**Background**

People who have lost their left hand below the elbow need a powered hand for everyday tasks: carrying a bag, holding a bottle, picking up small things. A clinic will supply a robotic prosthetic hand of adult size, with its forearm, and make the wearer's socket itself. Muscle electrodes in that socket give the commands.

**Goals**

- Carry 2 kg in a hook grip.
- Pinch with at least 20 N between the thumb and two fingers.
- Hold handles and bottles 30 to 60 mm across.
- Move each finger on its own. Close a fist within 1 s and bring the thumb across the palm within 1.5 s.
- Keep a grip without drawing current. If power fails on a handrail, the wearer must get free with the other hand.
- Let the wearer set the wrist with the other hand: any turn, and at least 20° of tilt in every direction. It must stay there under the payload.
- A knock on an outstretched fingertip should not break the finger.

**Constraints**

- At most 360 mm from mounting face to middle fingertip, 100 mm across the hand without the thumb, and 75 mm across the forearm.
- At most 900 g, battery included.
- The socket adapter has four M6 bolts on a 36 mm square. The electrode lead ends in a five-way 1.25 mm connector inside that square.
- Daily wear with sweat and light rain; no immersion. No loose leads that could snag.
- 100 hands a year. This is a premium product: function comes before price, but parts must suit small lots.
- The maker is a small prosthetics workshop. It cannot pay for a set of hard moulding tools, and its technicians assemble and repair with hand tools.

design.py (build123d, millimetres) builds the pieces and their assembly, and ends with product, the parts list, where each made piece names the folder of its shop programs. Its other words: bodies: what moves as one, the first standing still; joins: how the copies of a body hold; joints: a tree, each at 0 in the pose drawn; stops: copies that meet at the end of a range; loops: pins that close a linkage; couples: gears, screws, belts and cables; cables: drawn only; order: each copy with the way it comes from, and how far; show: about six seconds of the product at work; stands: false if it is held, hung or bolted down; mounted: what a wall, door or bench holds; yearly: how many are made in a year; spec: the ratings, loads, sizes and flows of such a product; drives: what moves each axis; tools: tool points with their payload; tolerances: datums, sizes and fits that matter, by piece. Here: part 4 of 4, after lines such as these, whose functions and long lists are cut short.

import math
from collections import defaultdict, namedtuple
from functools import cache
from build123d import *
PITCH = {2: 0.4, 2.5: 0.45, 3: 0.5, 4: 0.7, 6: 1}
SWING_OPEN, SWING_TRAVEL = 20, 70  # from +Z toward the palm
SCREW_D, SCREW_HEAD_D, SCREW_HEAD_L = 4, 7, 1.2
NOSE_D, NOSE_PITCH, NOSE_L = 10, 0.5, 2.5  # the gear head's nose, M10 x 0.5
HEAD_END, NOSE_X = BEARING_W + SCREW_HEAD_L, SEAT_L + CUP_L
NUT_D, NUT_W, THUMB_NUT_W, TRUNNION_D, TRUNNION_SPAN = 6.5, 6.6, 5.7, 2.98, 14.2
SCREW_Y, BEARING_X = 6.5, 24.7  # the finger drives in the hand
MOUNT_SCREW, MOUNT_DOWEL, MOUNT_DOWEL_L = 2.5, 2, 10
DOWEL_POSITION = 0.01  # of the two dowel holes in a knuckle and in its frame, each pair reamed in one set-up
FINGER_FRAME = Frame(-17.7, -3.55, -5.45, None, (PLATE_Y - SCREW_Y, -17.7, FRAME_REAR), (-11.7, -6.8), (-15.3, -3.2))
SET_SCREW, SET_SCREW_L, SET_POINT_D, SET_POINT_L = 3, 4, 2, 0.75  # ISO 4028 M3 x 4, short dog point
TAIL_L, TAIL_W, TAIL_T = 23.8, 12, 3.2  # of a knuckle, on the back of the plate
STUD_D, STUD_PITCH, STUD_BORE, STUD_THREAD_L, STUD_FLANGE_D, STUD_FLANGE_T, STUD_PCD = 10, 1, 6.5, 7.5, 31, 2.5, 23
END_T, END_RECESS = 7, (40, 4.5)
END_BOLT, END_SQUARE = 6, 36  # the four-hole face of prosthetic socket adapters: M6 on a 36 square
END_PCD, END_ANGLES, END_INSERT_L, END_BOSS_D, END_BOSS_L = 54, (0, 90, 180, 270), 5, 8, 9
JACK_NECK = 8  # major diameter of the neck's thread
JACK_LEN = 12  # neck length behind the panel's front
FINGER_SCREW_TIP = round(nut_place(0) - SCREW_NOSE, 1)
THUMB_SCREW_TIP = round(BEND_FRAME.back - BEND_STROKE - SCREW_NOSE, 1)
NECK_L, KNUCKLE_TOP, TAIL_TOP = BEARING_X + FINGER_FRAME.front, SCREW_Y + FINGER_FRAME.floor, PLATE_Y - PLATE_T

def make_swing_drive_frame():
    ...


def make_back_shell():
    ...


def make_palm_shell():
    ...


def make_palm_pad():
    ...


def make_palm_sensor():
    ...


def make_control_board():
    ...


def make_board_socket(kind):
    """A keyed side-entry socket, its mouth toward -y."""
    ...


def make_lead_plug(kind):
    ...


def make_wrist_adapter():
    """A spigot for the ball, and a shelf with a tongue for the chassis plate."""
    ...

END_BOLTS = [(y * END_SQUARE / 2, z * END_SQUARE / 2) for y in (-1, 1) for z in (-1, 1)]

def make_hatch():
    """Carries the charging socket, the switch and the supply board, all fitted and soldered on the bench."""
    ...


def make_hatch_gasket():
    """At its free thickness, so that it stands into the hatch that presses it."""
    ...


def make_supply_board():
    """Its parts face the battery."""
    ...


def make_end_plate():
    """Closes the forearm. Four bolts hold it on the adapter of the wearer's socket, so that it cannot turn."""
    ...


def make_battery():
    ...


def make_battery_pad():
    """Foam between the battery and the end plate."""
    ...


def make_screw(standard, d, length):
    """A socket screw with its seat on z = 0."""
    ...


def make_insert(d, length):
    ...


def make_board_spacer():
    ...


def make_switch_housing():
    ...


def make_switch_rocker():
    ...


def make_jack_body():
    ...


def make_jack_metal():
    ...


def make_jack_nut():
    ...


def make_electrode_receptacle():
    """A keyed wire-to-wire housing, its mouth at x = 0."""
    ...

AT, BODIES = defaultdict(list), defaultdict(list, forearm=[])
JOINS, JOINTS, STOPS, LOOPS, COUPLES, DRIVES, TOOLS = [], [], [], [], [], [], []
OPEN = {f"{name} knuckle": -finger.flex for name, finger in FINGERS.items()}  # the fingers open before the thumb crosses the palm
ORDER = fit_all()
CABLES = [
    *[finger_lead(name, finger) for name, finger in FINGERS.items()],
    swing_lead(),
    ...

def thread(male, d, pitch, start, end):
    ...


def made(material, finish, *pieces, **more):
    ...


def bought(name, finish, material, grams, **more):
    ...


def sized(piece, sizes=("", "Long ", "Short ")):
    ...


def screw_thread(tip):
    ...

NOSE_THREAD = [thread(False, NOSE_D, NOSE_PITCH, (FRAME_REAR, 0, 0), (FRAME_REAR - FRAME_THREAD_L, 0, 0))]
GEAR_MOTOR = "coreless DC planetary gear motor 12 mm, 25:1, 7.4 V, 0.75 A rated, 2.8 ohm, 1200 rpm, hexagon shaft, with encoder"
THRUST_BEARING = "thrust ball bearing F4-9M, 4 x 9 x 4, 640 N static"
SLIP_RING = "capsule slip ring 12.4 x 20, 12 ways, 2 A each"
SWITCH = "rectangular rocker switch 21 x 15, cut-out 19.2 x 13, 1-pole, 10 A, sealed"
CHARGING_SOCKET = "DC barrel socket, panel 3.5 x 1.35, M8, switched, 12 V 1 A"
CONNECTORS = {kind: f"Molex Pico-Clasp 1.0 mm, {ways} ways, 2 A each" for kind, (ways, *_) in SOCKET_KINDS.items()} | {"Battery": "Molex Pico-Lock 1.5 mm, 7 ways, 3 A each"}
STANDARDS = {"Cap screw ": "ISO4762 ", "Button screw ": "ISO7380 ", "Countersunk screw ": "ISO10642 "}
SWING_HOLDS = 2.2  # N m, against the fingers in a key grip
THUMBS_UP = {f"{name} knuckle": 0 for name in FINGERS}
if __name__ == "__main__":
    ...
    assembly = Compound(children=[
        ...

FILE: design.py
        *[place * make_swing_drive_frame() for place in AT["Swing drive frame"]],  # Swing drive frame
        *[place * make_screw("ISO7380", 2.5, 8) for place in AT["Button screw M2.5 x 8"]],  # Button screw M2.5 x 8
        *[place * make_screw("ISO10642", 2.5, 8) for place in AT["Countersunk screw M2.5 x 8"]],  # Countersunk screw M2.5 x 8
        *[place * make_wrist_adapter() for place in AT["Wrist adapter"]],  # Wrist adapter
        *[place * make_screw("ISO7380", 3, 8) for place in AT["Button screw M3 x 8"]],  # Button screw M3 x 8
        *[place * make_board_spacer() for place in AT["Board spacer"]],  # Board spacer
        *[place * make_control_board() for place in AT["Control board"]],  # Control board
        *[place * make_board_socket("Motor") for place in AT["Motor socket"]],  # Motor socket
        *[place * make_board_socket("Power") for place in AT["Power socket"]],  # Power socket
        *[place * make_board_socket("Signal") for place in AT["Signal socket"]],  # Signal socket
        *[place * make_board_socket("Sensor") for place in AT["Sensor socket"]],  # Sensor socket
        *[place * make_lead_plug("Motor") for place in AT["Motor plug"]],  # Motor plug
        *[place * make_lead_plug("Power") for place in AT["Power plug"]],  # Power plug
        *[place * make_lead_plug("Signal") for place in AT["Signal plug"]],  # Signal plug
        *[place * make_lead_plug("Sensor") for place in AT["Sensor plug"]],  # Sensor plug
        *[place * make_screw("ISO10642", 2.5, 6) for place in AT["Countersunk screw M2.5 x 6"]],  # Countersunk screw M2.5 x 6
        *[place * make_back_shell() for place in AT["Back shell"]],  # Back shell
        *[place * make_palm_shell() for place in AT["Palm shell"]],  # Palm shell
        *[place * make_screw("ISO4762", 2, 25) for place in AT["Cap screw M2 x 25"]],  # Cap screw M2 x 25
        *[place * make_palm_sensor() for place in AT["Palm sensor"]],  # Palm sensor
        *[place * make_palm_pad() for place in AT["Palm pad"]],  # Palm pad
        *[place * make_hatch() for place in AT["Hatch"]],  # Hatch
        *[place * make_hatch_gasket() for place in AT["Hatch gasket"]],  # Hatch gasket
        *[place * make_supply_board() for place in AT["Supply board"]],  # Supply board
        *[place * make_board_socket("Wrist") for place in AT["Wrist socket"]],  # Wrist socket
        *[place * make_lead_plug("Wrist") for place in AT["Wrist plug"]],  # Wrist plug
        *[place * make_board_socket("Battery") for place in AT["Battery socket"]],  # Battery socket
        *[place * make_switch_housing() for place in AT["Switch housing"]],  # Switch housing
        *[place * make_switch_rocker() for place in AT["Switch rocker"]],  # Switch rocker
        *[place * make_jack_body() for place in AT["Jack body"]],  # Jack body
        *[place * make_jack_metal() for place in AT["Jack metal"]],  # Jack metal
        *[place * make_jack_nut() for place in AT["Jack nut"]],  # Jack nut
        *[place * make_battery() for place in AT["Battery"]],  # Battery
        *[place * make_lead_plug("Battery") for place in AT["Battery plug"]],  # Battery plug
        *[place * make_end_plate() for place in AT["End plate"]],  # End plate
        *[place * make_battery_pad() for place in AT["Battery pad"]],  # Battery pad
        *[place * make_electrode_receptacle() for place in AT["Electrode receptacle"]],  # Electrode receptacle
        *[place * make_board_socket("Electrode") for place in AT["Electrode socket"]],  # Electrode socket
        *[place * make_lead_plug("Electrode") for place in AT["Electrode plug"]],  # Electrode plug
        *[place * make_insert(3, END_INSERT_L) for place in AT["Insert M3"]],  # Insert M3
        *[place * make_screw("ISO10642", 3, 12) for place in AT["Countersunk screw M3 x 12"]],  # Countersunk screw M3 x 12
    ])

product = {
    "name": "Powered prosthetic left hand with forearm",
    "yearly": 100,
    "pieces": {
        **made("PA12", "white paint", "Back shell", "Palm shell", "Thumb well", "Thumb hood", "Thumb visor", "Hatch"),
        **made("PA12", "white paint", "Forearm", "Thumb base", "Thumb tip", *sized("first segment"), *sized("middle segment"), *sized("fingertip", ("", "Short ")), inside="#2a2426 plastic"),
        **made("PA12", "#2a2426 paint", "Middle core", "Tip core", "Thumb core"),
        **made("rubber NBR", "white plastic", "Palm pad", "Middle pad", "Thumb base pad", "Thumb tip pad", *sized("finger pad", ("", "Short "))),
        **made("foam", "black foam", "Hatch gasket"),
        **made("aluminium 7075-T6", "black anodised", "Knuckle", "Crank", "Middle lever", "Thumb tip lever", "Thumb strut", *sized("finger strut"), *sized("tip strut"), "Chassis plate", "Swing fork", "Saddle"),
        **made("aluminium 5052-H32", "black anodised", "Drive link"),
        **made("stainless steel 420", "stainless steel", "Thumb lever", "Roller", "Wrist washer"),
        **made("aluminium 7075-T6", "black anodised", "Finger drive frame", "Swing drive frame", "Thumb carrier", threads=NOSE_THREAD),
        **made("aluminium 6061-T6", "aluminium", "Wrist adapter"),
        **made("aluminium 6061-T6", "aluminium", "End plate", threads=[thread(False, END_BOLT, PITCH[END_BOLT], (END_T, *at), (0, *at)) for at in END_BOLTS]),
        **made("aluminium 6061-T6", "black anodised", "Wrist ball"),
        **made("stainless steel 303", "stainless steel", "Thumb barrel"),
        **made("stainless steel 303", "stainless steel", "Wrist stud", threads=[thread(True, STUD_D, STUD_PITCH, (0, 0, 0), (STUD_THREAD_L, 0, 0))]),
        **made("stainless steel 303", "stainless steel", "Finger lead screw", threads=screw_thread(FINGER_SCREW_TIP)),
        **made("stainless steel 303", "stainless steel", "Thumb lead screw", threads=screw_thread(THUMB_SCREW_TIP)),
        **made("phosphor bronze", "bronze", "Thrust cup"),
        **made("phosphor bronze", "bronze", "Drive nut", "Thumb nut", threads=[thread(False, SCREW_D, PITCH[SCREW_D], (-NUT_D / 2, 0, 0), (NUT_D / 2, 0, 0))]),
        **made("brass C360", "brass", "Thumb pin"),
        **made("acetal (POM)", "black plastic", "Barrel bush", "Wrist seat", "Wrist cap"),
        **made("FR4", "green plastic", "Control board", "Supply board"),
        "Gear motor": bought(GEAR_MOTOR, "steel", "steel", 16, threads=[thread(True, NOSE_D, NOSE_PITCH, (NOSE_X, 0, 0), (NOSE_X + NOSE_L, 0, 0))]),
        "Gear motor shaft": bought(GEAR_MOTOR, "steel", "steel", 0.3),
        "Bearing shaft washer": bought(THRUST_BEARING, "steel", "steel", 0.45),
        "Bearing housing washer": bought(THRUST_BEARING, "steel", "steel", 0.85),
        "Wrist nut": {"bought": "ISO4035 M10x1"},
        "Disc spring": bought("disc spring DIN 2093 C, 20 x 10.2 x 0.5, 254 N", "blackened steel", "spring steel", 0.91, flexible=True),
        "Slip ring stator": bought(SLIP_RING, "black plastic", "PC", 4.5),
        "Slip ring rotor": bought(SLIP_RING, "black plastic", "PC", 0.3),
        "Set screw": bought("dog point set screw ISO 4028, M3 x 4", "blackened steel", "steel", 0.14, threads=[thread(True, SET_SCREW, PITCH[SET_SCREW], (0, 0, 0), (0, 0, SET_POINT_L + 0.3 - SET_SCREW_L))]),
        **{piece: {"bought": f"knurled {piece.lower()}, straight knurl at one end, hardened stainless", "finish": "stainless steel", "material": "stainless steel 420"} for piece in AT if piece.startswith("Pin ")},
        "Dowel": {"bought": f"ISO2338 {MOUNT_DOWEL}x{MOUNT_DOWEL_L}"},
        "Insert M2": {"bought": "INSERT M2x4"},
        "Insert M3": {"bought": "INSERT M3x5"},
        "Board spacer": bought("round spacer M2 x 2.5, bore 2.2, outside 4, nylon", "white plastic", "nylon", 0.03),
        **{piece: {"bought": standard + piece.removeprefix(kind).replace(" ", "")} for piece in AT for kind, standard in STANDARDS.items() if piece.startswith(kind)},
        **{f"{kind} socket": bought(f"{name}, side-entry board socket", "#e8e0c8 plastic", "nylon", 0.2) for kind, name in CONNECTORS.items()},
        **{f"{kind} plug": bought(f"{name}, crimp plug", "white plastic", "nylon", 0.1) for kind, name in CONNECTORS.items()},
        "Palm sensor": bought("film force sensor (force-sensing resistor), 13 mm, 20 N", "black plastic", "PET", 0.1),
        "Battery": bought("lithium-ion battery pack 2 x 18650, 7.4 V 2600 mAh, 10 A, with protection board, thermistor and lead", "blue plastic", "battery", 100),
        "Battery pad": bought("self-adhesive foam pad 33 x 15 x 4", "black foam", "foam", 0.2),
        "Switch housing": bought(SWITCH, "black plastic", "nylon", 3),
        "Switch rocker": bought(SWITCH, "black plastic", "nylon", 1),
        "Jack body": bought(CHARGING_SOCKET, "black plastic", "pa6, glass-filled", 0.79, threads=[thread(True, JACK_NECK, 0.75, (0, 0, -JACK_LEN), (0, 0, 0))]),
        "Jack metal": bought(CHARGING_SOCKET, "nickel", "brass, nickel-plated", 0.18),
        "Jack nut": bought(CHARGING_SOCKET, "nickel", "brass, nickel-plated", 0.62, threads=[thread(False, JACK_NECK, 0.75, (0, 0, -3.9), (0, 0, -2.1))]),
        "Electrode receptacle": bought("Molex PicoBlade 1.25 mm, 5 ways, 1 A each, wire-to-wire crimp housing", "white plastic", "nylon", 0.2),
    },
    "bodies": dict(BODIES),
    "joins": JOINS,
    "joints": JOINTS,
    "stops": STOPS,
    "loops": LOOPS,
    "couples": COUPLES,
    "drives": DRIVES,
    "tools": TOOLS,
    "cables": CABLES,
    "order": ORDER,
    "show": [
        {"move": OPEN, "seconds": 1.2},
        {"move": {"thumb swing": SWING_TRAVEL}, "seconds": 1.1},
        {"move": {"index knuckle": -22, "middle knuckle": -30, "thumb bend": 22}, "seconds": 0.8},
        {"move": {**OPEN, "thumb bend": 0}, "seconds": 0.6},
        {"move": {"thumb swing": 0, **THUMBS_UP}, "seconds": 1.1},
        {"move": {"thumb bend": 26}, "seconds": 0.7},
        {"move": {"thumb bend": 0}, "seconds": 0.7},
    ],
    "tolerances": {
        "Knuckle": {"features": [{"at": [-BEARING_X - x, TAIL_TOP - TAIL_T / 2, 0], "position": DOWEL_POSITION} for x in FINGER_FRAME.dowels]},
        "Finger drive frame": {"features": [{"at": [x, FINGER_FRAME.floor - 1, 0], "position": DOWEL_POSITION} for x in FINGER_FRAME.dowels]},
    },
    "stands": False,
    "mounted": ["End plate-1"],  # in the wearer's own socket, which is left out with its electrodes
    "spec": {
        "grams": 770,
        "volts": 7.4,
        "mates": [["End plate-1", f"holes {END_SQUARE}"]],
        "loads": [{"joint": drive["joint"], "newton_metres": max(drive["peak"], SWING_HOLDS * (drive["joint"] == "thumb swing"))} for drive in DRIVES],
    },
}
